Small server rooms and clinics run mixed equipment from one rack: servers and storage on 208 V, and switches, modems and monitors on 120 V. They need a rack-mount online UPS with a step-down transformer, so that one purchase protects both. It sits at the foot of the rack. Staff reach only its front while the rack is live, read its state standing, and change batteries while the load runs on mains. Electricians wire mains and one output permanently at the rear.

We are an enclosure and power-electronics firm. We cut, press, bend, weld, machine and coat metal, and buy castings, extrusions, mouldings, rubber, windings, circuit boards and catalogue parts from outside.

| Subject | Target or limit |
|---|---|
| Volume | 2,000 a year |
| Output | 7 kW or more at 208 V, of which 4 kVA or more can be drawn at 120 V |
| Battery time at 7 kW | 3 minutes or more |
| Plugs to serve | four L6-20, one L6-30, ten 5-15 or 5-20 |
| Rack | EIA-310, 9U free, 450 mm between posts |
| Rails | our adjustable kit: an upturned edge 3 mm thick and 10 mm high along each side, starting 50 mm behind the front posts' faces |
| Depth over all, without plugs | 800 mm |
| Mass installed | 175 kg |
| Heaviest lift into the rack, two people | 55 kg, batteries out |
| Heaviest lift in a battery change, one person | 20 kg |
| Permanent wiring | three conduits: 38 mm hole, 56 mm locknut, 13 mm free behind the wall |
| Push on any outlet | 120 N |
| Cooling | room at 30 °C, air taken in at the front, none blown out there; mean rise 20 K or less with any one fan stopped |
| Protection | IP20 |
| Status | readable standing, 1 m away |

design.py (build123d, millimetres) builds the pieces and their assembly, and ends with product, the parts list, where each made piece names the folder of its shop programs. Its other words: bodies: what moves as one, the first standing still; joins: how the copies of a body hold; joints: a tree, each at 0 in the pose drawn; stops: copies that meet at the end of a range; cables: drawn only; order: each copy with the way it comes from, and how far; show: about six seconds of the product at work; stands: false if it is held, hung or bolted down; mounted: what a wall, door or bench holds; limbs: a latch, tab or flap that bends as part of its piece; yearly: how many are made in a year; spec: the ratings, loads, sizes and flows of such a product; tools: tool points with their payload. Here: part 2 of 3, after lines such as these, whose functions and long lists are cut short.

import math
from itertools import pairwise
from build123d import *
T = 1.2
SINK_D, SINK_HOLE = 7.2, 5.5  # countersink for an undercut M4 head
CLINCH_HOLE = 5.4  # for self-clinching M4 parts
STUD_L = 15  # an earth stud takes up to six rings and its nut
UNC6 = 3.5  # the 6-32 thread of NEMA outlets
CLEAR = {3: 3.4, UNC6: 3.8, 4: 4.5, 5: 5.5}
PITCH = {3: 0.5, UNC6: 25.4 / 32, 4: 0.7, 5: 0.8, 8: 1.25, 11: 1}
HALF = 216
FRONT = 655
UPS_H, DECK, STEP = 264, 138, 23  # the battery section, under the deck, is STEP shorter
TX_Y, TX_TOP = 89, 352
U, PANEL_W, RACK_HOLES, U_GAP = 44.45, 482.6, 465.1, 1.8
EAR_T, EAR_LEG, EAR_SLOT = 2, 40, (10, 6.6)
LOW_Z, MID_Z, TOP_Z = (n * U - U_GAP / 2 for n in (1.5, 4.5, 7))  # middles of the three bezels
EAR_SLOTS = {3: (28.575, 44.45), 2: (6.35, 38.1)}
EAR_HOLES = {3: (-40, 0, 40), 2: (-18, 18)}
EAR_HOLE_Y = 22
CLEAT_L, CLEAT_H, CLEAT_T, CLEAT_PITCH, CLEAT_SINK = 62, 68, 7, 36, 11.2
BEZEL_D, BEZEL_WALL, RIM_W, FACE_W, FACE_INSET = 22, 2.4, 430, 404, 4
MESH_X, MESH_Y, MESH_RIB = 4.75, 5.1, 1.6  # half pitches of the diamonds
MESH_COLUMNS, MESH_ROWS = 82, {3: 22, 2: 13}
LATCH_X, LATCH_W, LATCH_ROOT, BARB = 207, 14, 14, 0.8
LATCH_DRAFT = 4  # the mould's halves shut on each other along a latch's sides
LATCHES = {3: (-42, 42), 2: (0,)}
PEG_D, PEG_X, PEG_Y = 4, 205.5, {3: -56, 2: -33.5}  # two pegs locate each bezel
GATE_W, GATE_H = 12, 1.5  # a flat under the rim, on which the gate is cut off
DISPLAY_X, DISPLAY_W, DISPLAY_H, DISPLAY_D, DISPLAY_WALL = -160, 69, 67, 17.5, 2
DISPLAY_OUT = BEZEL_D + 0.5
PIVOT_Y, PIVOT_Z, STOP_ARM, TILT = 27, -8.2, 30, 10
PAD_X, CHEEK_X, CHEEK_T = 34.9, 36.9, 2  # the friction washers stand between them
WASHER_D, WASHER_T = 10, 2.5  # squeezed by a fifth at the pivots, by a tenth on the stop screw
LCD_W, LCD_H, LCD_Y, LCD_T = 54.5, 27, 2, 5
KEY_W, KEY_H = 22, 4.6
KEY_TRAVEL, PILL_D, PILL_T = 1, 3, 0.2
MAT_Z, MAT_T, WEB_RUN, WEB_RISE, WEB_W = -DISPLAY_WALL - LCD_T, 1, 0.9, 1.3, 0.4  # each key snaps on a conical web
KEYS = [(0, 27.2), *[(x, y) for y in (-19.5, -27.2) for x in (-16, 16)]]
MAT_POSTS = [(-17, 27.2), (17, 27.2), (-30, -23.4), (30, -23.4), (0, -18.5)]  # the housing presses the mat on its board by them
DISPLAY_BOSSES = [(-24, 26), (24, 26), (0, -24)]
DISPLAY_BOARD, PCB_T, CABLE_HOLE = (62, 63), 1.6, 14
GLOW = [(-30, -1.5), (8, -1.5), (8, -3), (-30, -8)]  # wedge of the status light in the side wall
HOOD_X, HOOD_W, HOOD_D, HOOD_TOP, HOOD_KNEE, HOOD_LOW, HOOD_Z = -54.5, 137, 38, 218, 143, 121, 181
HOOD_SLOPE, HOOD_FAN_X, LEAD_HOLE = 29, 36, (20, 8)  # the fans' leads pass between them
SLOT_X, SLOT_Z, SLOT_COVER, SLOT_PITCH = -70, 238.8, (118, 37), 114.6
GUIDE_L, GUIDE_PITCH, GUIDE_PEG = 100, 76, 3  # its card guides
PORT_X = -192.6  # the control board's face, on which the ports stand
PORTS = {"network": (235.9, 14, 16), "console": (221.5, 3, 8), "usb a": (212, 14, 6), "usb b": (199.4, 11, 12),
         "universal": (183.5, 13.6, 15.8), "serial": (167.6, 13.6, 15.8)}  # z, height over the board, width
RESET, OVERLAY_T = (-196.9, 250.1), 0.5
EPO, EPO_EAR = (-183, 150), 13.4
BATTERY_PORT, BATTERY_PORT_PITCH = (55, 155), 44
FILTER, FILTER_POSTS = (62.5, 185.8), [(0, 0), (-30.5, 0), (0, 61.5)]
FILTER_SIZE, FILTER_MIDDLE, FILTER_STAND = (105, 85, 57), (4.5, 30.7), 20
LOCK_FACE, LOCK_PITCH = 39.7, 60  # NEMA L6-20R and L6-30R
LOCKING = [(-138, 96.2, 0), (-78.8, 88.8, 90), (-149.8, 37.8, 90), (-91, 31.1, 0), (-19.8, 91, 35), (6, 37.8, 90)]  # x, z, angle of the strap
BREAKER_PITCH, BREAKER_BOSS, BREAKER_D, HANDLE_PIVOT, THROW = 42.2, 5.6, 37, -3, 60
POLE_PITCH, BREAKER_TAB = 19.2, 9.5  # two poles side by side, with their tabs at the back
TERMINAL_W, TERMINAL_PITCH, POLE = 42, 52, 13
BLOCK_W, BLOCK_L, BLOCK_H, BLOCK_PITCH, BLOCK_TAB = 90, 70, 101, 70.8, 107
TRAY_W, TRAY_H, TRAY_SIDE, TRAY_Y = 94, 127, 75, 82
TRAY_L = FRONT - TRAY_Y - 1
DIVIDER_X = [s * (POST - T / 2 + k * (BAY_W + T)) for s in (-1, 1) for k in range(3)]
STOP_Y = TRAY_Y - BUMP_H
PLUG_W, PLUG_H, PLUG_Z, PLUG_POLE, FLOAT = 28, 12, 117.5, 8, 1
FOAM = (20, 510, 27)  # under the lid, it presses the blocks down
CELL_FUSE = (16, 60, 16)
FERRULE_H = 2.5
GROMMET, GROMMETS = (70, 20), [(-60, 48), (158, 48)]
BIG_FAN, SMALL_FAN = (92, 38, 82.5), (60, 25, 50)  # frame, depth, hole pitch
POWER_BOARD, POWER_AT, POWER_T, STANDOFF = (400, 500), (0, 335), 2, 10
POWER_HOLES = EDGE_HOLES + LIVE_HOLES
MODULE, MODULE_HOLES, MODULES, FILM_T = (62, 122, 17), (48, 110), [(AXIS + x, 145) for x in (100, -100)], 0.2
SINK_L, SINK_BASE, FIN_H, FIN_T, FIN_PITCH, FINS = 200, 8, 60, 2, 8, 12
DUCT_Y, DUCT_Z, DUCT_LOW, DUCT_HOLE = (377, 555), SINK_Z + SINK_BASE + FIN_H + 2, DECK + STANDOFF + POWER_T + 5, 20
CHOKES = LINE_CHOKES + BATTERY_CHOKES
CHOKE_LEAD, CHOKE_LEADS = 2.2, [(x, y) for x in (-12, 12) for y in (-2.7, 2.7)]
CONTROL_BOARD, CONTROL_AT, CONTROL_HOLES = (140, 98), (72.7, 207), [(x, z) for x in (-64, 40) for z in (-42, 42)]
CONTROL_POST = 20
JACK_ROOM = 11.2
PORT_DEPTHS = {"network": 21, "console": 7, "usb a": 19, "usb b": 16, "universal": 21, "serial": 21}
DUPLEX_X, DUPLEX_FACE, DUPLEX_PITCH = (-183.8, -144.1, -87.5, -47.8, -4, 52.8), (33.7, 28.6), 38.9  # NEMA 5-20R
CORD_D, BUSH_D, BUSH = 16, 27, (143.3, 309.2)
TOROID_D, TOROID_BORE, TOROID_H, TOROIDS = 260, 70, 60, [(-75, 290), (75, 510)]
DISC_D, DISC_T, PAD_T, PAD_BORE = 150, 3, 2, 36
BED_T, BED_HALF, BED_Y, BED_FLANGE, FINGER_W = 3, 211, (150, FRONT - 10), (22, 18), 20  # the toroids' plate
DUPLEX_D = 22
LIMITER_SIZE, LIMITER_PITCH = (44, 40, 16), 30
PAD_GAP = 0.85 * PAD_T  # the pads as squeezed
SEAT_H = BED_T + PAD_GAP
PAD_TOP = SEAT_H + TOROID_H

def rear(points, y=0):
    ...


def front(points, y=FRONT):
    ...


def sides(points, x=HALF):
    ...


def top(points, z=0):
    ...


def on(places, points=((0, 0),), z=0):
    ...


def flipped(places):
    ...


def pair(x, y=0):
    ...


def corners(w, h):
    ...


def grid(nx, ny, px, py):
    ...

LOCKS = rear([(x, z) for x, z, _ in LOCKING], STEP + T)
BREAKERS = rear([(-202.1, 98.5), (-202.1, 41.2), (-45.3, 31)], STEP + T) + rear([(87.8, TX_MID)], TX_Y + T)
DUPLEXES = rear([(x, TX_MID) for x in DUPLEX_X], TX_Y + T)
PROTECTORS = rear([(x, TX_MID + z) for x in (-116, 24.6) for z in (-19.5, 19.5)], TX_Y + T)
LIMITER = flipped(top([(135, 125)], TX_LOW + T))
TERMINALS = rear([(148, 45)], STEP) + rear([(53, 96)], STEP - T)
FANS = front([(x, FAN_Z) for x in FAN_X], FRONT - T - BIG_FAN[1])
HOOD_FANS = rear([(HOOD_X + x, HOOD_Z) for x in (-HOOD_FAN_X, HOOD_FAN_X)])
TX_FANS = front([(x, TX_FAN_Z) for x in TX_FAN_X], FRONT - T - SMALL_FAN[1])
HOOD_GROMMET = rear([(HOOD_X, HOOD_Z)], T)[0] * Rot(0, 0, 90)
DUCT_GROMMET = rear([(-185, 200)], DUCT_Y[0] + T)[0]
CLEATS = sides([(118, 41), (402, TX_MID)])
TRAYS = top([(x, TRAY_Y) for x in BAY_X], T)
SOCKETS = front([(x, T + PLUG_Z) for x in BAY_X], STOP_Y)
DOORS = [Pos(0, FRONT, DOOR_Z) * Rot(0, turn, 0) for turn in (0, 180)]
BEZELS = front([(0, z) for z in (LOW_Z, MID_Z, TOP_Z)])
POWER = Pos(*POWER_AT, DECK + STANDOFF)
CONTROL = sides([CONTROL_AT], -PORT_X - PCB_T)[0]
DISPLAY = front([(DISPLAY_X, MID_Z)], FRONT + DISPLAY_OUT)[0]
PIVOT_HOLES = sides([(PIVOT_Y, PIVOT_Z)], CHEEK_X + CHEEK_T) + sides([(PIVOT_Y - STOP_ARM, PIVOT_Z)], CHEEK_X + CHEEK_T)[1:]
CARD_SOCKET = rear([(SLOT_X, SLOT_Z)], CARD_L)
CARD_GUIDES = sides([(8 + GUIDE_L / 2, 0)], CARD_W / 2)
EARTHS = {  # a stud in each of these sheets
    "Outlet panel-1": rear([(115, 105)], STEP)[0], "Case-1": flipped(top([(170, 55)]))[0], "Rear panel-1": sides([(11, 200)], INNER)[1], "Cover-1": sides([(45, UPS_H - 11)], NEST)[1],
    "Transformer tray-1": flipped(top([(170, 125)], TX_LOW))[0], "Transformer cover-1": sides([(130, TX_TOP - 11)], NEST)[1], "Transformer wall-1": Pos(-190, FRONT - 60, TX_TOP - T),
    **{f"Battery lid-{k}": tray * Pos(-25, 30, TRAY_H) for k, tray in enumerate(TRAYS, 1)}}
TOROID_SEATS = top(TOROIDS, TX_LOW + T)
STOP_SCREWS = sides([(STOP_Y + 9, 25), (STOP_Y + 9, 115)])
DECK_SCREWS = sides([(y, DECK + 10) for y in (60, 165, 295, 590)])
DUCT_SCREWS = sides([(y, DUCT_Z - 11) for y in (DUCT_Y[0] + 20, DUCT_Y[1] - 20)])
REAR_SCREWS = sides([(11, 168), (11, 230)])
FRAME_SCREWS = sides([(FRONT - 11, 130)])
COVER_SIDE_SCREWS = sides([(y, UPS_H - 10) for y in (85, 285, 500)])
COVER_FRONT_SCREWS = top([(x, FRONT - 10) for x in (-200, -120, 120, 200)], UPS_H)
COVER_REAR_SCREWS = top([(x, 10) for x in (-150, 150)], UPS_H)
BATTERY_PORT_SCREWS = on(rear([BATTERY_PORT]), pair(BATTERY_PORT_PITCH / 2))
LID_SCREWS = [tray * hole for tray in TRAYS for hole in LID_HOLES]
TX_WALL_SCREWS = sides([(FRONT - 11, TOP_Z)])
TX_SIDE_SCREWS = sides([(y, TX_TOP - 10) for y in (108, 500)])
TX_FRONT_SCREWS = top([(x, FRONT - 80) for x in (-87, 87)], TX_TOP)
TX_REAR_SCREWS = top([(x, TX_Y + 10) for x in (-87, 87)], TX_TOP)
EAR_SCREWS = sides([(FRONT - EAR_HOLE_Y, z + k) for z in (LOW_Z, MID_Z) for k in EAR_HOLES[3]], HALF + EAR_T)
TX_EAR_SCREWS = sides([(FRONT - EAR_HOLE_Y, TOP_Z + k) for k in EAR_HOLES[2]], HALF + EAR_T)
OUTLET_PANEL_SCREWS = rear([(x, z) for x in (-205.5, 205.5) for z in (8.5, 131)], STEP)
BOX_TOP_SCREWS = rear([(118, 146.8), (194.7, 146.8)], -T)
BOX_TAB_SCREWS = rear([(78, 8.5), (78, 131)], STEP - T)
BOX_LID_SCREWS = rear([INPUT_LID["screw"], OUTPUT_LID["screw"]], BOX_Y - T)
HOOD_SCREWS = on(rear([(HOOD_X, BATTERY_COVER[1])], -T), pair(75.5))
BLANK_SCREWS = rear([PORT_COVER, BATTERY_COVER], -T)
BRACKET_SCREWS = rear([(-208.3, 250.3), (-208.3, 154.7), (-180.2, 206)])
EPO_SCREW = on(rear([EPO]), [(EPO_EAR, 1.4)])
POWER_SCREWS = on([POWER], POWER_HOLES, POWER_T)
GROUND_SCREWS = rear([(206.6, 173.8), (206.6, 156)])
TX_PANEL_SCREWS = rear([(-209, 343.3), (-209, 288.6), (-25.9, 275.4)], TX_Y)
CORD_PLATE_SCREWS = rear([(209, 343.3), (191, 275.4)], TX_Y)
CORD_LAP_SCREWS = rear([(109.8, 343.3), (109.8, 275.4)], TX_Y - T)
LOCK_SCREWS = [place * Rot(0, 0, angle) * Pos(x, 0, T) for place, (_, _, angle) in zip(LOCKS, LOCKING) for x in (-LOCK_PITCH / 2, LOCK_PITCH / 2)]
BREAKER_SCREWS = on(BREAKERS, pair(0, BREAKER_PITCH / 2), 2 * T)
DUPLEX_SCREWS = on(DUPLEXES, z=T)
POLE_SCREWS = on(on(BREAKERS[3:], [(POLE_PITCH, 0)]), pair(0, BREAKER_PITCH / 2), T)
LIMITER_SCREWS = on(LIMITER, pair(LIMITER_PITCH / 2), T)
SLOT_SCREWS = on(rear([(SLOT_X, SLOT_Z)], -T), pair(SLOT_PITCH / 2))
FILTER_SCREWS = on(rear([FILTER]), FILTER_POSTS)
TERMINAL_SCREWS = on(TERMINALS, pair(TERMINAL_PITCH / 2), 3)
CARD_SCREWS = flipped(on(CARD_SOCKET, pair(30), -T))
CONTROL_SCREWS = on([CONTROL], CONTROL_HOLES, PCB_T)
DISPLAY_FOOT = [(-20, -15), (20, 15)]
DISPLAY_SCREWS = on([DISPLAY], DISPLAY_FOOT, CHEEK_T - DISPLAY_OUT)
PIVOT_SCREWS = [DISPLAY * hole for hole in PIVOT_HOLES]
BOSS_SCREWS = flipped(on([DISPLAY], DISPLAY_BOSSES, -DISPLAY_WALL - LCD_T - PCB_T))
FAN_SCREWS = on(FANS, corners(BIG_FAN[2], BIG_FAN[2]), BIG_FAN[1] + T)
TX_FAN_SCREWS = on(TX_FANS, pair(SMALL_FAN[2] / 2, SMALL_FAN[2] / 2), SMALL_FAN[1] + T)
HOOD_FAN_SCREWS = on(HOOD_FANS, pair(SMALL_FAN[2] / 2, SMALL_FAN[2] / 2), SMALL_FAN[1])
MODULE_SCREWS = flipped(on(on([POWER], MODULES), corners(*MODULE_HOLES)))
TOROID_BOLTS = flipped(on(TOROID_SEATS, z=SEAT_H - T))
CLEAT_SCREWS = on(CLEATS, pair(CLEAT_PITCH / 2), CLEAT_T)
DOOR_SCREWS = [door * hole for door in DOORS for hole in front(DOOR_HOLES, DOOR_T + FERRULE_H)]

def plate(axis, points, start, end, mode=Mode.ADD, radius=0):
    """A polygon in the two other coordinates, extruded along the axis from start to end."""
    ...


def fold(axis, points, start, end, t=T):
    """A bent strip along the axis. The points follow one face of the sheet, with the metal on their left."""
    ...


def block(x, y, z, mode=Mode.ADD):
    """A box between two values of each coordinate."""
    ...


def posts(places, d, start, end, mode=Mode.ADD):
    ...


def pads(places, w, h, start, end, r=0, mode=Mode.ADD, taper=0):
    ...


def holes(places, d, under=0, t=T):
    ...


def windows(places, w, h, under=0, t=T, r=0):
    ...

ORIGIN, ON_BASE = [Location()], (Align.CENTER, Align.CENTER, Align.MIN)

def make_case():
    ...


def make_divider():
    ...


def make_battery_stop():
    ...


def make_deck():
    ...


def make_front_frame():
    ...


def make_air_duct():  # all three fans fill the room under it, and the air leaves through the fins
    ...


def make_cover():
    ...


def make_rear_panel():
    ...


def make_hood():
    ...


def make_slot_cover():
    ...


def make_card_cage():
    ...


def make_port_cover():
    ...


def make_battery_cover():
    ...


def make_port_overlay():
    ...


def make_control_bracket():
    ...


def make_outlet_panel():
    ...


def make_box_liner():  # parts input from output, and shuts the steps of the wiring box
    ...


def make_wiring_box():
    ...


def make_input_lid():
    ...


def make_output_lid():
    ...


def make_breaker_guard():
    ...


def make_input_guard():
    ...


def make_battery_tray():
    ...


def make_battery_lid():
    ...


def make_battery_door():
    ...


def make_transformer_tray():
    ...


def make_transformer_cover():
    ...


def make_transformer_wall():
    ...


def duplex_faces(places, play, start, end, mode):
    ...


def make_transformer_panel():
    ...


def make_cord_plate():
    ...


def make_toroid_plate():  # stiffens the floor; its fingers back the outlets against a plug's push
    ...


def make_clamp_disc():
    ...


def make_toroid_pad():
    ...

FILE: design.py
# Rack fittings
def ear(units):
    z, reach = (units * U - U_GAP) / 2, PANEL_W / 2 - HALF
    with BuildPart() as part:
        fold("z", [(reach, 0), (0, 0), (0, -EAR_LEG)], -z, z, EAR_T)
        windows(front([(RACK_HOLES / 2 - HALF, s * k) for k in EAR_SLOTS[units] for s in (-1, 1)], 0), *EAR_SLOT, t=EAR_T, r=EAR_SLOT[1] / 2)
        holes(sides([(-EAR_HOLE_Y, k) for k in EAR_HOLES[units]], EAR_T)[len(EAR_HOLES[units]):], CLEAR[4], t=EAR_T)
        windows(front([(0, k) for k in LATCHES[units]], 0), 10.6, 44 / len(LATCHES[units]), t=8)
    return part.part


def make_ups_ear():
    return ear(3)


def make_transformer_ear():
    return ear(2)

CLEAT_SECTION = [(-26, 0), (26, 0), (26, 3.5), (CLEAT_H / 2, 3.5), (CLEAT_H / 2, CLEAT_T), (-CLEAT_H / 2, CLEAT_T), (-CLEAT_H / 2, 3.5), (-26, 3.5)]


def make_rail_cleat():
    with BuildPart() as cleat:
        plate("x", CLEAT_SECTION, -CLEAT_L / 2, CLEAT_L / 2)
        with Locations(*top(pair(CLEAT_PITCH / 2), CLEAT_T)):
            CounterSinkHole(CLEAR[5] / 2, CLEAT_SINK / 2, CLEAT_T, 90)
    return cleat.part


def sink_section():
    xs = [x for x, _ in grid(FINS, 1, FIN_PITCH, 0)]
    fins = [(x + dx, z) for x in xs for dx, z in ((-FIN_T / 2, SINK_BASE), (-FIN_T / 2, SINK_BASE + FIN_H), (FIN_T / 2, SINK_BASE + FIN_H), (FIN_T / 2, SINK_BASE))]
    return [(fins[0][0], 0), *fins[1:-1], (fins[-1][0], 0)]


def make_heat_sink():
    with BuildPart() as sink:
        plate("y", sink_section(), -SINK_L / 2, SINK_L / 2)
        holes(top(corners(*MODULE_HOLES), SINK_BASE), 4, t=SINK_BASE)
    return sink.part


# Bezels and display: x across, y up, z toward the user
def bezel_body(units, wall=0):
    h, rise = units * U - U_GAP, (BEZEL_D - wall) / BEZEL_D
    w = RIM_W - 2.3 * wall
    with BuildPart() as body:
        with BuildSketch():
            RectangleRounded(w, h - 2 * wall, 7 - wall)
        with BuildSketch(Plane.XY.offset(BEZEL_D - wall)):
            RectangleRounded(w - (RIM_W - FACE_W) * rise, h - 2 * wall - 2 * FACE_INSET * rise, 7 - wall)
        loft()
        if wall:
            fillet(body.edges().group_by(Axis.Z)[-1], wall / 2)  # inside, where the face meets the walls
    return body.part


def latch_places(units):
    return [Rot(0, 0, turn) * Pos(LATCH_X, y) for turn in (0, 180) for y in LATCHES[units]]


LATCH_SECTION = [(-2.8, LATCH_ROOT + 1), (-0.6, LATCH_ROOT + 1), (-0.3, LATCH_ROOT), (0, -T), (BARB, -T - BARB), (-0.4, -5), (-2, -5)]


def latch():
    with BuildPart() as part:
        plate("y", LATCH_SECTION, -LATCH_W / 2, LATCH_W / 2)
        pads(ORIGIN, 20, LATCH_W, LATCH_ROOT + 1, -6, mode=Mode.INTERSECT, taper=LATCH_DRAFT)
    return part.part


def seam(mode):
    """The groove that sets the display's field off from the grille."""
    pads(top([(116.5, 0)]), 1.4, 3 * U, BEZEL_D - 0.8, BEZEL_D, mode=mode)


def mesh(units, columns):
    """The diamond openings; those at the rim are halves."""
    rows = MESH_ROWS[units]
    size = 1 - MESH_RIB * math.hypot(MESH_X, MESH_Y) / (2 * MESH_X * MESH_Y)
    faces = []
    for i in range(columns + 1):
        for j in range(i % 2, rows + 1, 2):
            tips = [(a, b) for a, b in ((1, 0), (0, 1), (-1, 0), (0, -1)) if 0 <= i + a <= columns and 0 <= j + b <= rows]
            if len(tips) > 2:
                faces.append(Face(Wire.make_polygon([((i - MESH_COLUMNS / 2 + a * size) * MESH_X, (j - rows / 2 + b * size) * MESH_Y, BEZEL_D) for a, b in tips])))
    return faces

def bezel(units, display=False):
    outer, inner, hook = bezel_body(units), bezel_body(units, BEZEL_WALL), latch()
    room = inner + Box(RIM_W, 3 * U, 12)
    with BuildPart() as pegs:
        with Locations(*top([(s * PEG_X, PEG_Y[units]) for s in (-1, 1)], -6)):
            Cone(PEG_D / 2 - 1, PEG_D / 2, 3, align=ON_BASE)
            with Locations((0, 0, 3)):
                Cone(PEG_D / 2, PEG_D / 2 + 0.25, BEZEL_D, align=ON_BASE)
        add(room, mode=Mode.INTERSECT)
    with BuildPart() as part:
        add(outer)
        block((-GATE_W / 2, GATE_W / 2), ((U_GAP - units * U) / 2, 0), (0, GATE_H))
        add(inner, mode=Mode.SUBTRACT)
        add(pegs.part)
        pads(on(latch_places(units), [(2.5, 0)]), 13, LATCH_W + 5, 0, LATCH_ROOT, mode=Mode.SUBTRACT, taper=1)
        with Locations(*latch_places(units)):
            add(hook)
        if display:
            windows(top([(-DISPLAY_X, 0)], BEZEL_D), DISPLAY_W + 3, DISPLAY_H + 4, t=BEZEL_WALL, r=4.5)
            seam(Mode.SUBTRACT)
        extrude(mesh(units, 64 if display else MESH_COLUMNS), BEZEL_WALL, dir=(0, 0, -1), mode=Mode.SUBTRACT, clean=False)
    return part.part


def make_battery_bezel():
    return bezel(3)


def make_display_bezel():
    return bezel(3, display=True)


def make_transformer_bezel():
    return bezel(2)


def display_hollow(mode):
    pads(ORIGIN, DISPLAY_W - 2 * DISPLAY_WALL, DISPLAY_H - 2 * DISPLAY_WALL, -DISPLAY_WALL, -DISPLAY_D, 1.5, mode, -1)


def make_display_housing():
    pivots = sides([(PIVOT_Y, PIVOT_Z)], PAD_X)
    ends = [(PIVOT_Y - STOP_ARM * math.cos(a), PIVOT_Z - STOP_ARM * math.sin(a)) for a in map(math.radians, (-0.5, TILT - 0.45))]
    with BuildPart() as housing:
        pads(ORIGIN, DISPLAY_W, DISPLAY_H, 0, -DISPLAY_D, 3.5, taper=-1)
        posts(pivots, WASHER_D, 0, -2)
        display_hollow(Mode.SUBTRACT)
        pads(top([(x, 0.7 - DISPLAY_H / 2) for x in (-15, 15)]), 8, 1.8, -DISPLAY_D, CHEEK_T - DISPLAY_OUT, taper=1)  # feet, on the bracket when shut
        with Locations(*top(DISPLAY_BOSSES, -DISPLAY_WALL - LCD_T / 2)):
            Cone(2.3, 2.4, LCD_T)
        posts(top(DISPLAY_BOSSES), 1.7, -1.3, -DISPLAY_WALL - LCD_T, Mode.SUBTRACT)
        windows(top([(0, LCD_Y)]), LCD_W, LCD_H, t=DISPLAY_WALL)
        windows(top(KEYS), KEY_W + 0.6, KEY_H + 0.6, t=DISPLAY_WALL, r=1.3)
        holes(pivots, 3.2, t=3.2)
        with BuildSketch(Plane.YZ.offset(PAD_X)):
            SlotArc(Edge.make_line(*ends), 3.5)  # the stop screw runs in it
        extrude(amount=-3.2, mode=Mode.SUBTRACT)
        plate("x", [(y, z - 1) for y, z in GLOW], -PAD_X, 3.2 - PAD_X, Mode.SUBTRACT)
    return housing.part


def make_status_lens():
    with BuildPart() as lens:
        with BuildSketch():
            Polygon([(y, z - 1) for y, z in GLOW[::-1]], align=None)
            offset(amount=-0.1, kind=Kind.INTERSECTION)
        extrude(amount=2)
    return lens.part


def web(inset, mode):
    """The cone under each key, from the top of the mat."""
    run = WEB_RUN - inset
    pads(top(KEYS), KEY_W + 2 * run, KEY_H + 2 * run, MAT_Z + MAT_T, MAT_Z + MAT_T + WEB_RISE, 1 + run, mode, math.degrees(math.atan2(WEB_RUN, WEB_RISE)))


def key_hollows(mode):
    run = WEB_RUN - WEB_W
    pads(top(KEYS), KEY_W + 2 * run, KEY_H + 2 * run, MAT_Z, MAT_Z + MAT_T, 1 + run, mode)
    web(WEB_W, mode)


def make_keypad():
    face = MAT_Z + MAT_T
    with BuildPart() as pad:
        pads(ORIGIN, 64.4, 62.6, MAT_Z, face, 1.5)
        web(0, Mode.ADD)
        pads(top(KEYS), KEY_W, KEY_H, face + WEB_RISE, 1.5, 1, taper=1)
        with Locations(*top(MAT_POSTS, face)):
            Cone(1.6, 1.4, 0.3 - DISPLAY_WALL - face, align=ON_BASE)
        key_hollows(Mode.SUBTRACT)
        posts(top(KEYS), PILL_D, MAT_Z + KEY_TRAVEL + PILL_T, face + WEB_RISE)
        windows(top([(-2, LCD_Y)], face), LCD_W + 6.9, LCD_H + 5.4, t=MAT_T)  # open toward the status lens, for its lamps
        holes(top(DISPLAY_BOSSES, face), 5, t=MAT_T)
    return pad.part


def make_display_bracket():
    x, z, edge = CHEEK_X + CHEEK_T, -DISPLAY_OUT, PIVOT_Z + 4.8
    with BuildPart() as bracket:
        fold("y", [(-x, edge), (-x, z), (x, z), (x, edge)], -20, PIVOT_Y + WASHER_D / 2, CHEEK_T)
        block((-22, 22), (-36, -20), (z, z + CHEEK_T))
        holes(PIVOT_HOLES, 3, t=CHEEK_T)
        holes(top(DISPLAY_FOOT, z + CHEEK_T), CLEAR[3], t=CHEEK_T)
        holes(top([(0, 0)], z + CHEEK_T), CABLE_HOLE, t=CHEEK_T)
    return bracket.part


# Circuit boards
def board(size, t, *drills):
    with BuildPart() as part:
        pads(ORIGIN, *size, 0, t)
        for points, d in drills:
            holes(top(points, t), d, t=t)
    return part.part


MODULE_DRILLS = [(x + a, y + b) for x, y in MODULES for a, b in corners(*MODULE_HOLES)]


def make_power_board():
    return board(POWER_BOARD, POWER_T, (POWER_HOLES + MODULE_DRILLS, 4.3), ([(x + a, y + b) for x, y in CHOKES for a, b in CHOKE_LEADS], CHOKE_LEAD))


def make_control_board():
    return board(CONTROL_BOARD, PCB_T, (CONTROL_HOLES, 3.2))


def make_display_board():
    return board(DISPLAY_BOARD, PCB_T, (DISPLAY_BOSSES, 2.7))


# Bought parts. Panel parts: z = 0 is the panel's inner face, +z is outside.
def make_locking_outlet(amps, strap):
    r = {20: 11.3, 30: 12.3}[amps]  # blade circle of NEMA L6
    with BuildPart() as outlet:
        posts(ORIGIN, LOCK_FACE, 0, 4)
        fillet(outlet.edges().group_by(Axis.Z)[-1], 0.8)
        posts(ORIGIN, LOCK_FACE + 2.3, -28, 0)
        pads([Rot(0, 0, strap)], LOCK_PITCH + 6.6, 9, -2.5, 0, 4.5)
        holes(on([Rot(0, 0, strap)], pair(LOCK_PITCH / 2)), UNC6, t=2.5)
        with BuildSketch(Plane.XY.offset(4)):
            Circle(r + 1.7)
            Circle(r + 1.2, mode=Mode.SUBTRACT)
        extrude(amount=-0.5, mode=Mode.SUBTRACT)
        for middle, span, inside in ((100, 55, 1.4), (-2, 48, 1.4), (247, 55, 1.4), (80, 15, 3.6)):
            with BuildSketch(Plane.XZ.rotated((0, 0, middle - span / 2))):
                with Locations((r - inside, -14)):
                    Rectangle(inside + 1.7, 18, align=Align.MIN)
            revolve(axis=Axis.Z, revolution_arc=span, mode=Mode.SUBTRACT)
    return outlet.part


def make_duplex_outlet():
    faces = top(pair(0, DUPLEX_PITCH / 2), 3)
    with BuildPart() as outlet:
        pads(ORIGIN, 33.6, 68, -DUPLEX_D, 0, 3)
        duplex_faces(ORIGIN, 0, 0, 3, Mode.ADD)
        holes(ORIGIN, UNC6, t=9)
        for x, h, mouth in ((-6.35, 7, (5.6, 10.6)), (6.35, 8.7, (6.4, 12.4))):
            pads(on(faces, [(x, -2.8)]), *mouth, 0, -1.2, mode=Mode.SUBTRACT, taper=45)
            windows(on(faces, [(x, -2.8)]), 2.2, h, t=18)
        windows(on(faces, [(9.7, -2.8)]), 6.7, 2, t=18)
        holes(on(faces, [(0, 9.1)]), 5.4, t=20)
        windows(on(faces, [(0, 10.6)]), 5.4, 3, t=20)
    return outlet.part


def make_breaker():
    poles = top([(0, 0), (POLE_PITCH, 0)])
    with BuildPart() as body:
        pads(top([(POLE_PITCH / 2, 0)]), POLE_PITCH + 19, 50.8, -BREAKER_D, 0)
        pads(on(poles, pair(0, 15)), 6.3, 0.8, -BREAKER_D - BREAKER_TAB, -BREAKER_D)
        posts(top([(0, BREAKER_BOSS)]), 14.6, 0, 3.2)
        windows(top([(0, BREAKER_BOSS)], 3.2), 7.2, 11.9, t=10)
        holes(on(poles, pair(0, BREAKER_PITCH / 2)), 3, t=8)
    return body.part


def make_breaker_handle():
    with BuildPart() as handle:
        pads(ORIGIN, 6.8, 4, 0, 18)
        fillet(handle.edges().filter_by(Axis.X).group_by(Axis.Z)[-1], 1.6)
        Cylinder(3.6, 6.8, rotation=(0, 90, 0))
    return handle.part


def make_protector():
    with BuildPart() as body:
        pads(ORIGIN, 15, 29, -28, 0)
        posts(ORIGIN, 11, 0, 9)
        holes(top([(0, 0)], 9), 5.9, t=9)
    return body.part


def make_protector_button():
    with BuildPart() as button:
        posts(ORIGIN, 5.7, 3, 14)
        fillet(button.edges().group_by(Axis.Z)[-1], 0.8)
    return button.part


def make_nut(d, flats, h, flange=0):
    with BuildPart() as nut:
        with BuildSketch():
            RegularPolygon(flats / 2, 6, major_radius=False, rotation=30)
        extrude(amount=h)
        if flange:
            posts(ORIGIN, flange, 0, 1.2)
        holes(ORIGIN, d, -h, h)
    return nut.part


def make_ring(outside, inside, h):
    with BuildPart() as ring:
        posts(ORIGIN, outside, 0, h)
        if inside:
            holes(ORIGIN, inside, -h, h)
    return ring.part


def make_clinch_nut():
    with BuildPart() as nut:
        posts(ORIGIN, 7.9, 0, 2)
        posts(ORIGIN, CLINCH_HOLE, -0.9, 0)
        holes(ORIGIN, 4, -2, 2.9)
    return nut.part


def make_ferrule():
    with BuildPart() as ferrule:
        posts(ORIGIN, 7, 0, FERRULE_H)
        posts(ORIGIN, CLINCH_HOLE, -1.1, 0)
        holes(ORIGIN, 4.2, -FERRULE_H, FERRULE_H + 1.1)
    return ferrule.part


def make_ring_terminal():
    with BuildPart() as terminal:
        pads(top([(4, 0)]), 18, 10, 0, 1, 5)
        with Locations((16, 0, 3)):
            Cylinder(3, 12, rotation=(0, 90, 0))
        holes(ORIGIN, 5.3, -1, 1)
    return terminal.part


def make_cord_bush():
    r = BUSH_D / 2
    with BuildPart() as bush:
        with BuildSketch(Plane.XZ):
            Polygon((CORD_D / 2, -14), (r - 1, -14), (r + 0.6, -T - 0.1), (r, -T - 0.1), (r, 0), (16, 0), (16, 2.5), (14.5, 4), (14.5, 5), (CORD_D / 2, 5), align=None)
        revolve(axis=Axis.Z)
        block((-17, 0), (-0.25, 0.25), (-14, 5), Mode.SUBTRACT)
    return bush.part


def make_cord_plug():
    with BuildPart() as plug:
        posts(ORIGIN, 48, 0, 70)
        chamfer(plug.edges().group_by(Axis.Z)[0], 9)
        pads([Rot(0, 0, angle) * Pos(12.3, 0) for angle in (100, -2, 247)], 1.8, 9, 70, 90)
    return plug.part


def make_grommet(w, h, grip, lip=3):
    with BuildPart() as grommet:
        for more, start, end, mode in ((0, 0, grip, Mode.ADD), (2 * lip, -2, 0, Mode.ADD), (2 * lip, grip, grip + 2, Mode.ADD), (-1 - lip, -2, grip + 2, Mode.SUBTRACT)):
            pads(ORIGIN, w + more, h + more, start, end, (h + more) / 2, mode) if w > h else posts(ORIGIN, w + more, start, end, mode)
    return grommet.part


def make_terminal_block():
    with BuildPart() as part:
        pads(ORIGIN, TERMINAL_PITCH + 7, 22, 0, 3)
        pads(ORIGIN, TERMINAL_W, 22, 3, 22)
        pads(ORIGIN, TERMINAL_W, 14, -12, 0)
        windows(top(grid(3, 1, POLE, 0), 22), POLE - 2, 22, t=12)
        posts(top(grid(3, 1, POLE, 0)), 8, 10, 14)
        holes(top(pair(TERMINAL_PITCH / 2), 3), CLEAR[3], t=3)
    return part.part


def tapped_box(w, h, depth, points, d, at=(0, 0), stand=0):
    """A cased unit behind a panel, on tapped posts."""
    with BuildPart() as unit:
        pads(top([at]), w, h, -stand - depth, -stand)
        if stand:
            posts(top(points), 2 * d, -stand, 0)
        holes(top(points), d, t=min(8, stand + depth))
    return unit.part


def make_filter():
    return tapped_box(*FILTER_SIZE, FILTER_POSTS, 3, FILTER_MIDDLE, FILTER_STAND)


def make_battery_port():
    with BuildPart() as port:
        add(tapped_box(BATTERY_PORT_PITCH + 9, 16, 22, pair(BATTERY_PORT_PITCH / 2), 4))
        windows(top(grid(3, 1, 7, 0)), 5, 9, t=16)
        windows(top([(-13, 0)]), 3, 9, t=10)  # the packs' signal contacts
    return port.part


def make_card_socket():
    with BuildPart() as socket:
        add(tapped_box(68, 12, 10, pair(30), 3))
        windows(top([(0, 0)], -3), 50, 1.8, t=7)
        pads(ORIGIN, 53, 4.8, -10, -8.5, mode=Mode.SUBTRACT, taper=45)
    return socket.part


def make_card_guide():
    """z = 0 lies on the cage's wall; the groove has a funnel at each end."""
    half = [(GUIDE_L / 2, 3), (GUIDE_L / 2 - 6, 1), (6 - GUIDE_L / 2, 1), (-GUIDE_L / 2, 3)]
    with BuildPart() as guide:
        pads(ORIGIN, GUIDE_L, 8, -4, 0)
        plate("z", half + [(-x, -y) for x, y in half], -4, -1.5, Mode.SUBTRACT)
        posts(top(pair(GUIDE_PITCH / 2)), GUIDE_PEG - 0.1, 0, T + 0.05)
        with Locations(*top(pair(GUIDE_PITCH / 2), T + 0.05)):
            Cone(GUIDE_PEG / 2 + 0.4, 1, 2, align=ON_BASE)  # split pegs
    return guide.part


def make_epo_terminal():
    with BuildPart() as terminal:
        pads(top([(4, 0)]), 27, 13, -7, 0)
        pads(top([(0.3, 1)]), 16.4, 7.6, 0, 2.5)
        windows(top(grid(4, 1, 3.5, 0), 2.5), 2.9, 5, t=7)
        posts(top(grid(4, 1, 3.5, 0)), 0.9, -4.5, 1.5)
        holes(top([(EPO_EAR, 1.4)]), 4, t=7)
    return terminal.part


def make_jack(name):
    """RJ45: mouth 11.9 x 6.8, latch slots 6.3 and 4.06; the latch lies toward -x."""
    _, h, w = PORTS[name]
    with BuildPart() as jack:
        pads(ORIGIN, h, w, -PORT_DEPTHS[name], 0)
        for x, width, mouth in (((-2.2, 4.6), 11.9, 0), ((-3.8, -2.2), 6.3, 0), ((-5.6, -3.8), 4.06, 0), ((-5.6, -3.8), 6.3, -2.4)):
            block(x, (-width / 2, width / 2), (-JACK_ROOM, mouth), Mode.SUBTRACT)
        windows(on(top([(5, 0)]), grid(1, 8, 0, 1.02)), 0.8, 0.5, t=JACK_ROOM)
        if name == "network":
            windows(top([(-4.8, -5.6), (-4.8, 5.6)]), 2.4, 3.4, t=0.4)
    return jack.part


def make_usb(name, tongue):
    (_, h, w), depth = PORTS[name], PORT_DEPTHS[name]
    with BuildPart() as usb:
        pads(ORIGIN, h, w, -depth, 0, 0.6)
        wall = 1.6 if name == "usb b" else 0.4
        windows(ORIGIN, h - 2 * wall, w - 2 * wall, t=depth - 2, r=0.5)
        pads(top([tongue[2:]]), *tongue[:2], -depth + 1, -0.8)
    return usb.part


def make_reset_switch():
    with BuildPart() as switch:
        block((-3.2, PORT_X - RESET[0]), (-3.2, 3.2), (-9, -3))
        posts(ORIGIN, 3.5, -3, 1)
    return switch.part


def make_battery_block():
    with BuildPart() as cell:
        pads(ORIGIN, BLOCK_W, BLOCK_L, 0, BLOCK_H)
        chamfer(cell.edges().group_by(Axis.Z)[0], 1)
        pads(top([(-32, 22), (32, 22)]), 6.3, 0.8, BLOCK_H, BLOCK_TAB)
    return cell.part


def make_slab(w, h, t, r=0):
    with BuildPart() as slab:
        pads(ORIGIN, w, h, 0, t, r)
    return slab.part


def snap_in(w, h, depth, play=0.1):
    """A housing that snaps into a window of w x h: flange in front, a barb at each end behind."""
    pads(ORIGIN, w - 2 * play, h - 2 * play, -depth, 0)
    pads(ORIGIN, w + 3 + play, h + 3 + play, 0, 1.2)
    for s in (-1, 1):
        plate("y", [(s * (w / 2 - 2), -T - 0.05), (s * (w / 2 + play + 0.4), -T - 0.05), (s * (w / 2 - 2), -T - 6)], -3, 3)


def make_battery_plug():
    with BuildPart() as plug:
        snap_in(PLUG_W, PLUG_H, 12)
        pads(ORIGIN, PLUG_W - 1, PLUG_H - 1, 1.2, 14)
        chamfer(plug.edges().group_by(Axis.Z)[-1], 2)
        windows(top(grid(3, 1, PLUG_POLE, 0), 14), 5, 3, t=10)
    return plug.part


def make_battery_socket():
    with BuildPart() as socket:
        snap_in(PLUG_W + 6, PLUG_H + 6, 15, FLOAT)
        windows(top([(0, 0)], 1.2), PLUG_W - 0.4, PLUG_H - 0.4, t=13)
        pads(ORIGIN, PLUG_W + 2.6, PLUG_H + 2.6, 1.2, -0.3, mode=Mode.SUBTRACT, taper=45)
    return socket.part


def make_fan_frame(size, depth, pitch):
    """Struts and motor lie at z = 0, where the air leaves."""
    with BuildPart() as frame:
        pads(ORIGIN, size, size, 0, depth, 4)
        holes(ORIGIN, size - 3.5, -depth, depth)
        posts(ORIGIN, 0.42 * size, 0, 3)
        pads([Rot(0, 0, 0), Rot(0, 0, 90)], size - 2, 4, 0, 3)
        holes(top(corners(pitch, pitch), depth), 4.3, t=depth)
    return frame.part


def make_fan_rotor(size, depth, _):
    hub, tip, middle = 0.21 * size, size / 2 - 3, (depth + 3) / 2
    with BuildPart() as rotor:
        posts(ORIGIN, 2 * hub, 3.4, depth - 1)
        with Locations(*[Rot(0, 0, 360 / 7 * k) * Pos((hub + tip) / 2 - 2, 0, middle) * Rot(55, 0, 0) for k in range(7)]):
            Box(tip - hub + 2, 0.75 * depth, 1.2)
    return rotor.part


def module_outline(h):
    with BuildPart() as module:
        pads(ORIGIN, *MODULE[:2], 0, h, 3)
        holes(top(corners(*MODULE_HOLES), h), CLEAR[4], t=h)
    return module.part


def make_toroid(outside, inside, h):
    with BuildPart() as core:
        with BuildSketch(Plane.XZ):
            with Locations(((outside + inside) / 4, h / 2)):
                RectangleRounded((outside - inside) / 2, h, min(h, outside - inside) / 6)
        revolve(axis=Axis.Z)
    return core.part


def make_potted_toroid():
    core, h = make_toroid(TOROID_D, TOROID_BORE, TOROID_H), TOROID_H + PAD_GAP
    with BuildPart() as toroid:
        add(core)
        posts(ORIGIN, TOROID_BORE + 10, 0, TOROID_H - 4)
        posts(ORIGIN, PAD_BORE - 2, TOROID_H - 4, h)
        holes(ORIGIN, 9, -h, h)
    return toroid.part


def make_choke():
    core = make_toroid(70, 28, 34)
    with BuildPart() as choke:
        pads(ORIGIN, 38, 50, 0, 4)
        with Locations(Location((-17, 0, 37), (0, 90, 0))):
            add(core)
    return choke.part


def make_screw(d, length, head, h, drive, washer=0):
    """Pan head on z = 0; with h < 0 a countersunk head below it."""
    crown = max(h, 0) + (0.4 if washer else 0)
    with BuildPart() as screw:
        if h < 0:
            with Locations((0, 0, h / 2)):
                Cone(head / 2 + h, head / 2, -h)
        else:
            posts(ORIGIN, head, 0, crown)
            fillet(screw.edges().group_by(Axis.Z)[-1], 0.55 * h)
        posts(ORIGIN, d, -length, 0)
        with BuildSketch(Plane.XY.offset(crown)):
            if drive == "cross":
                Rectangle(0.9 * d, 0.22 * d)
                Rectangle(0.22 * d, 0.9 * d)
            elif drive == "hex":
                RegularPolygon(0.3 * d, 6, major_radius=False)
            else:
                Polygon(*[Vector(d * (0.34 if k % 2 else 0.47), 0).rotate(Axis.Z, 30 * k) for k in range(12)], align=None)
        extrude(amount=-0.35 * d, mode=Mode.SUBTRACT)
        if washer:
            posts(ORIGIN, washer, 0, 0.4)
    return screw.part

# name: (as bought, thread, length, head, head's height, drive[, captive washer]), places
SCREWS = {
    "Flat screw": (("undercut countersunk screw M4 x 6, serrated under the head", 4, 6, SINK_D, (SINK_HOLE - SINK_D) / 2, "cross"),
                   STOP_SCREWS + DECK_SCREWS + DUCT_SCREWS + REAR_SCREWS + FRAME_SCREWS + COVER_SIDE_SCREWS + COVER_FRONT_SCREWS + COVER_REAR_SCREWS + BATTERY_PORT_SCREWS
                   + LID_SCREWS + TX_WALL_SCREWS + TX_SIDE_SCREWS + TX_FRONT_SCREWS + TX_REAR_SCREWS + LIMITER_SCREWS),
    "Star screw": (("hexalobular pan head screw M4 x 8", 4, 8, 8, 3.1, "star"),
                   EAR_SCREWS + TX_EAR_SCREWS + OUTLET_PANEL_SCREWS + BOX_TOP_SCREWS + BOX_TAB_SCREWS + BOX_LID_SCREWS + HOOD_SCREWS + BLANK_SCREWS + BRACKET_SCREWS + EPO_SCREW + POWER_SCREWS),
    "Cross screw": (("ISO7045 M4x8", 4, 8, 8, 3.1, "cross"), TX_PANEL_SCREWS + CORD_PLATE_SCREWS + CORD_LAP_SCREWS),
    "Ground screw": (("pan head screw M4 x 8 with captive tooth washer", 4, 8, 8, 3.1, "cross", 9.4), GROUND_SCREWS),
    "Small screw": (("pan head screw M3 x 8 with captive tooth washer", 3, 8, 5.6, 2.4, "cross", 6.4),
                    BREAKER_SCREWS + POLE_SCREWS + SLOT_SCREWS + FILTER_SCREWS + TERMINAL_SCREWS + CARD_SCREWS + CONTROL_SCREWS + DISPLAY_SCREWS),
    "Outlet screw": (("pan head screw 6-32 x 5/16 with captive tooth washer", UNC6, 8, 6, 2.4, "cross", 6.4), LOCK_SCREWS + DUPLEX_SCREWS),
    "Pivot screw": (("ISO7045 M3x6", 3, 6, 5.6, 2.4, "cross"), PIVOT_SCREWS),
    "Boss screw": (("TAPPING 2.2x6.5", 2.2, 6.5, 4.2, 1.8, "cross"), BOSS_SCREWS),
    "Fan screw": (("TAPPING 5.5x13", 5.5, 13, 10.4, 4.5, "cross"), FAN_SCREWS + TX_FAN_SCREWS),
    "Long screw": (("pan head screw M4 x 30 with captive spring washer", 4, 30, 8, 3.1, "cross", 8.4), HOOD_FAN_SCREWS + MODULE_SCREWS),
    "Cleat screw": (("ISO10642 M5x12", 5, 12, 11.2, -3.1, "hex"), CLEAT_SCREWS),
    "Toroid bolt": (("ISO7380 M8x75", 8, 75, 14, 4.4, "hex"), TOROID_BOLTS),
    "Door screw": (("self-clinching captive panel screw M4", 4, 7.5, 7, 2, "cross"), DOOR_SCREWS),
}


def copies(part, places):
    return [place * part for place in places]


def screws(name):
    sizes, places = SCREWS[name]
    return copies(make_screw(*sizes[1:]), places)


def port(name, turn=0):
    z, h, _ = PORTS[name]
    return rear([(PORT_X - h / 2, z)], -0.3)[0] * Rot(0, 0, turn)


def ears(zs):
    return [Pos(s * HALF, FRONT, z) * Rot(0, 90 - 90 * s, 0) for z in zs for s in (-1, 1)]


HANDLES = on(BREAKERS, [(0, BREAKER_BOSS)], HANDLE_PIVOT)
BLOCKS = [tray * Pos(0, TRAY_L / 2 + y, T) * Rot(0, 0, 180 * (k % 2)) for tray in TRAYS for k, (_, y) in enumerate(grid(1, 8, 0, BLOCK_PITCH))]
CELL_FUSES = on(TRAYS, [(-32, TRAY_L / 2)], T + BLOCK_H)
STUDS = flipped(EARTHS.values())
PROBE = rear([(-104, 70)], STOP_Y - T)[0]
HOOD_FAN_BACKS = flipped(on(HOOD_FANS, z=SMALL_FAN[1]))

if __name__ == "__main__":
    assembly = Compound(children=[
        Location() * make_case(),  # Case-1
        Location() * make_battery_stop(),  # Battery stop-1
        *copies(make_divider(), top([(x, 0) for x in DIVIDER_X])),  # Divider
        Location() * make_deck(),  # Deck-1
        Location() * make_front_frame(),  # Front frame-1
        Location() * make_air_duct(),  # Air duct-1
        Location() * make_cover(),  # Cover-1
        Location() * make_rear_panel(),  # Rear panel-1
        Pos(X=HOOD_X) * make_hood(),  # Hood-1
        rear([(SLOT_X, SLOT_Z)])[0] * make_slot_cover(),  # Slot cover-1
        Pos(SLOT_X, 0, SLOT_Z) * make_card_cage(),  # Card cage-1
        Pos(BLANK_SCREWS[0].position) * make_port_cover(),  # Port cover-1
        Pos(BLANK_SCREWS[1].position) * make_battery_cover(),  # Battery port cover-1
        Location() * make_port_overlay(),  # Port overlay-1
        Location() * make_control_bracket(),  # Control bracket-1
        Location() * make_outlet_panel(),  # Outlet panel-1
        Location() * make_box_liner(),  # Box liner-1
        Location() * make_wiring_box(),  # Wiring box-1
        Pos(BOX_LID_SCREWS[0].position) * make_input_lid(),  # Input lid-1
        Pos(BOX_LID_SCREWS[1].position) * make_output_lid(),  # Output lid-1
        *copies(make_breaker_guard(), on(BREAKERS[:3], z=T)),  # Breaker guard
        *copies(make_input_guard(), on(BREAKERS[3:], z=T)),  # Input guard
        *copies(make_battery_tray(), TRAYS),  # Battery tray
        *copies(make_battery_lid(), TRAYS),  # Battery lid
        *copies(make_battery_door(), DOORS),  # Battery door
        Location() * make_transformer_tray(),  # Transformer tray-1
        Location() * make_transformer_cover(),  # Transformer cover-1
        Location() * make_transformer_wall(),  # Transformer wall-1
        Location() * make_transformer_panel(),  # Transformer panel-1
        Location() * make_cord_plate(),  # Cord plate-1
        Location() * make_toroid_plate(),  # Toroid plate-1
        *copies(make_toroid_pad(), on(TOROID_SEATS, z=BED_T) + on(TOROID_SEATS, z=PAD_TOP)),  # Toroid pad
        *copies(make_clamp_disc(), on(TOROID_SEATS, z=PAD_TOP + PAD_GAP)),  # Clamp disc
        *copies(make_ups_ear(), ears((LOW_Z, MID_Z))),  # UPS ear
        *copies(make_transformer_ear(), ears((TOP_Z,))),  # Transformer ear
        *copies(make_rail_cleat(), CLEATS),  # Rail cleat
        *copies(make_heat_sink(), on([POWER], MODULES, POWER_T + MODULE[2] + FILM_T)),  # Heat sink
        BEZELS[0] * make_battery_bezel(),  # Battery bezel-1
        BEZELS[1] * make_display_bezel(),  # Display bezel-1
        BEZELS[2] * make_transformer_bezel(),  # Transformer bezel-1
        DISPLAY * make_display_bracket(),  # Display bracket-1
        DISPLAY * make_display_housing(),  # Display housing-1
        DISPLAY * Plane.YZ.offset(-DISPLAY_W / 2).location * make_status_lens(),  # Status lens-1
        DISPLAY * make_keypad(),  # Keypad-1
        DISPLAY * Pos(Z=-DISPLAY_WALL - LCD_T - PCB_T) * make_display_board(),  # Display board-1
        POWER * make_power_board(),  # Power board-1
        CONTROL * make_control_board(),  # Control board-1
        DISPLAY * Pos(0, LCD_Y, MAT_Z) * make_slab(LCD_W + 2.5, LCD_H + 5, LCD_T - 0.3),  # LCD-1
        *copies(make_ring(PILL_D, 0, PILL_T), on([DISPLAY], KEYS, MAT_Z + KEY_TRAVEL)),  # Key pill
        *copies(make_ring(WASHER_D, 3.2, WASHER_T), on(PIVOT_SCREWS[:2], z=(PAD_X - CHEEK_X - WASHER_T) / 2 - CHEEK_T) + on(PIVOT_SCREWS[2:], z=-WASHER_T - CHEEK_T)),  # Friction washer
        DISPLAY * Pos(Z=-DISPLAY_OUT - T) * make_grommet(CABLE_HOLE, CABLE_HOLE, T + CHEEK_T),  # Display grommet-1
        *copies(make_locking_outlet(20, 0), [LOCKS[0], LOCKS[3]]),  # Outlet 20 A level
        *copies(make_locking_outlet(20, 90), LOCKS[1:3]),  # Outlet 20 A upright
        LOCKS[4] * make_locking_outlet(30, LOCKING[4][2]),  # Outlet 30 A slanted-1
        LOCKS[5] * make_locking_outlet(30, 90),  # Outlet 30 A upright-1
        *copies(make_duplex_outlet(), DUPLEXES),  # Duplex outlet
        *copies(make_breaker(), BREAKERS[:2]),  # Breaker 20 A
        *copies(make_breaker(), BREAKERS[2:]),  # Breaker 30 A
        *copies(make_breaker_handle(), [place * Rot(-THROW / 2, 0, 0) for place in HANDLES[:2]]),  # Breaker handle 20 A
        *copies(make_breaker_handle(), [place * Rot(s * THROW / 2, 0, 0) for place, s in zip(HANDLES[2:], (-1, 1))]),  # Breaker handle 30 A
        *copies(make_protector(), PROTECTORS),  # Protector
        *copies(make_protector_button(), PROTECTORS),  # Protector button
        *copies(make_nut(11, 14.5, 2.5), on(PROTECTORS, z=T)),  # Protector nut
        LIMITER[0] * tapped_box(*LIMITER_SIZE, pair(LIMITER_PITCH / 2), 4),  # Inrush limiter-1
        rear([BUSH], TX_Y)[0] * make_cord_bush(),  # Cord bush-1
        Pos(400, 30, 24) * Rot(0, 90, 0) * make_cord_plug(),  # Cord plug-1
        *copies(make_potted_toroid(), on(TOROID_SEATS, z=SEAT_H)),  # Toroid
        *copies(make_nut(8, 13, 8, 17.9), on(TOROID_SEATS, z=PAD_TOP + PAD_GAP + DISC_T)),  # Toroid nut
        *copies(make_ring(40, 0, 0.5), top(TOROIDS, TX_TOP - T - 0.5)),  # Bolt insulator
        *copies(make_ring(5, 0, STUD_L), STUDS),  # Earth stud
        *copies(make_ring_terminal(), on(STUDS, z=T)),  # Earth terminal
        *copies(make_nut(5, 8, 5, 11.8), on(STUDS, z=T + 1)),  # Earth nut
        *copies(make_terminal_block(), TERMINALS),  # Terminal block
        *copies(make_grommet(*GROMMET, T), top(GROMMETS, DECK)),  # Grommet
        HOOD_GROMMET * make_grommet(*LEAD_HOLE, T, 1.5),  # Hood grommet-1
        DUCT_GROMMET * make_grommet(DUCT_HOLE, DUCT_HOLE, T),  # Duct grommet-1
        PROBE * make_slab(10, 20, 4, 2),  # Battery probe-1
        rear([FILTER], T)[0] * make_filter(),  # Mains filter-1
        rear([BATTERY_PORT], T)[0] * make_battery_port(),  # Battery port-1
        flipped(CARD_SOCKET)[0] * make_card_socket(),  # Card socket-1
        *copies(make_card_guide(), [Pos(SLOT_X, 0, SLOT_Z) * place for place in CARD_GUIDES]),  # Card guide
        rear([EPO], T)[0] * make_epo_terminal(),  # Emergency-off terminal-1
        front([(60.8, 170)], T)[0] * make_clinch_nut(),  # Clinch nut-1
        port("network") * make_jack("network"),  # Network jack-1
        *copies(make_jack("serial"), [port("universal", 180), port("serial", 180)]),  # Signal jack
        port("console") * make_usb("console", (0.6, 5, 0.3, 0)),  # Console socket-1
        port("usb a") * make_usb("usb a", (11.2, 1.8, 0, -1.2)),  # USB A socket-1
        port("usb b") * make_usb("usb b", (3.2, 5.6, 0, 0)),  # USB B socket-1
        rear([RESET])[0] * make_reset_switch(),  # Reset switch-1
        *copies(make_ring(4.2, 3, CONTROL_POST), on(CONTROL_SCREWS, z=-PCB_T - CONTROL_POST)),  # Control standoff
        *copies(make_ring(7.1, 4, STANDOFF), on(POWER_SCREWS, z=-POWER_T - STANDOFF)),  # Power standoff
        *copies(module_outline(MODULE[2]), on([POWER], MODULES, POWER_T)),  # Power module
        *copies(module_outline(FILM_T), on([POWER], MODULES, POWER_T + MODULE[2])),  # Thermal pad
        *copies(make_choke(), on([POWER], CHOKES, POWER_T)),  # Choke
        *copies(make_fan_frame(*BIG_FAN), FANS),  # Fan frame
        *copies(make_fan_rotor(*BIG_FAN), FANS),  # Fan rotor
        *copies(make_fan_frame(*SMALL_FAN), HOOD_FAN_BACKS),  # Hood fan frame
        *copies(make_fan_rotor(*SMALL_FAN), HOOD_FAN_BACKS),  # Hood fan rotor
        *copies(make_fan_frame(*SMALL_FAN), TX_FANS),  # Transformer fan frame
        *copies(make_fan_rotor(*SMALL_FAN), TX_FANS),  # Transformer fan rotor
        *copies(make_battery_block(), BLOCKS),  # Battery block
        *copies(make_slab(*CELL_FUSE, 2), CELL_FUSES),  # Battery fuse

        *copies(make_slab(*FOAM), on(TRAYS, [(0, TRAY_L - 10 - FOAM[1] / 2)], TRAY_H - T - FOAM[2])),  # Battery foam
        *copies(make_battery_plug(), [tray * rear([(0, PLUG_Z)])[0] for tray in TRAYS]),  # Battery plug
        *copies(make_battery_socket(), SOCKETS),  # Battery socket
        *screws("Flat screw"),  # Flat screw
        *screws("Star screw"),  # Star screw
        *screws("Cross screw"),  # Cross screw
        *screws("Ground screw"),  # Ground screw
        *screws("Small screw"),  # Small screw
        *screws("Outlet screw"),  # Outlet screw
        *screws("Pivot screw"),  # Pivot screw
        *screws("Boss screw"),  # Boss screw
        *screws("Fan screw"),  # Fan screw
        *screws("Long screw"),  # Long screw
        *screws("Cleat screw"),  # Cleat screw
        *screws("Toroid bolt"),  # Toroid bolt
        *copies(make_ferrule(), on(DOOR_SCREWS, z=-FERRULE_H)),  # Door ferrule
        *screws("Door screw"),  # Door screw
    ])


# The product
X, Y, Z = (1, 0, 0), (0, 1, 0), (0, 0, 1)
REAR, LEFT, DOWN = (0, -1, 0), (-1, 0, 0), (0, 0, -1)


def at(place, x=0, y=0, z=0):
    return [round(v, 3) for v in (place * Pos(x, y, z)).position]


def outward(place):
    return tuple(round(v, 4) + 0.0 for v in Plane(place).z_dir)


def named(piece, count, first=1):
    return [f"{piece}-{k}" for k in range(first, first + count)]


SCREW_NAMES = {id(place): f"{name}-{k}" for name, (_, places) in SCREWS.items() for k, place in enumerate(places, 1)}


def names(places):
    return [SCREW_NAMES[id(place)] for place in places]


def put(what, way=None, travel=30, **more):
    return {"put": [what] if isinstance(what, str) else what, **({"from": way, "travel": travel} if way else {}), **more}


def drive(places, travel=12):
    """The steps that put these screws in, one for each direction."""
    return [put(names([p for p in places if outward(p) == way]), way, travel) for way in dict.fromkeys(map(outward, places))]


def group(name, steps, way=None, travel=30, **more):
    return [{"group": name, "steps": steps}, put("@" + name, way, travel, **more)]


def made(material, finish, *pieces):
    return {name: {"folder": name.lower().replace(" ", "_"), "material": material, "finish": finish} for name in pieces}


def bought(name, grams, finish="black plastic", material="PA6-GF30 V0", **more):
    return {"bought": name, "material": material, "finish": finish, "grams": grams, **more}


def thread(d, points, start, end, male=False):
    return [{"male": male, "d": d, "pitch": PITCH[d], "from": [x, y, start], "to": [x, y, end]} for x, y in points]


def hardware(name, threads):
    return {"bought": name, "material": "steel", "finish": "zinc steel", "threads": threads}


def locking(amps, strap):
    ends = [at(Rot(0, 0, strap), x)[:2] for x, _ in pair(LOCK_PITCH / 2)]
    return bought(f"locking receptacle NEMA L6-{amps}R 250 V {amps} A", 85, threads=thread(UNC6, ends, 0, -2.5))


def breaker(amps):
    name = f"hydraulic-magnetic circuit breaker switch, 2 poles, 250 V {amps} A"
    inserts = [(x, y) for x in (0, POLE_PITCH) for _, y in pair(0, BREAKER_PITCH / 2)]
    return {f"Breaker {amps} A": bought(name, 130, threads=thread(3, inserts, 0, -8)), f"Breaker handle {amps} A": bought(name, 2)}


FAN, HOOD_FAN = "axial fan 92 x 38 24 V 12 W 110 CFM 220 Pa, PWM and tacho", "axial fan 60 x 25 24 V 3 W 30 CFM 90 Pa, PWM and tacho"
TX_FAN = "EC axial fan 60 x 25 120 V 3 W 25 CFM 70 Pa"
PROTECTOR = "push-to-reset thermal circuit breaker 250 V 15 A"
PIECES = {
    **made("steel DC01", "#1c1c1e paint", "Case", "Cover", "Slot cover", "Breaker guard", "Input guard", "Transformer tray", "Transformer cover", "UPS ear", "Transformer ear",
           "Front frame", "Battery stop", "Divider", "Deck", "Transformer wall", "Battery door", "Display bracket"),
    **made("galvanised steel DX51D", "zinc steel", "Toroid plate", "Air duct", "Rear panel", "Hood", "Card cage", "Port cover", "Battery port cover", "Control bracket",
           "Outlet panel", "Box liner", "Wiring box", "Input lid", "Output lid", "Battery tray", "Battery lid", "Transformer panel", "Cord plate", "Clamp disc"),
    **made("aluminium 6063-T6", "aluminium", "Rail cleat", "Heat sink"),
    **made("PC-ABS V0", "#232325 plastic", "Battery bezel", "Display bezel", "Transformer bezel", "Display housing"),
    **made("PC V0", "#3a3a3c plastic", "Port overlay"),
    **made("acrylic", "#30d040 plastic", "Status lens"),
    **made("silicone", "#45484d plastic", "Keypad"),
    **made("rubber EPDM", "black rubber", "Toroid pad"),
    **made("FR4", "green", "Power board", "Control board", "Display board"),
    "LCD": bought("backlit graphic LCD display 128 x 64, 3.3 V 0.2 W", 14, "#5a5ab0 plastic", "glass"),
    "Key pill": bought("conductive carbon pill 3 x 0.2", 0.01, "black rubber", "silicone"),
    "Friction washer": bought("rubber washer 10 x 3.2 x 2.5", 0.2, "black rubber", "rubber"),
    "Display grommet": bought("rubber grommet, hole 14", 1, "black rubber", "rubber"),
    "Outlet 20 A level": locking(20, 0),
    "Outlet 20 A upright": locking(20, 90),
    "Outlet 30 A slanted": locking(30, LOCKING[4][2]),
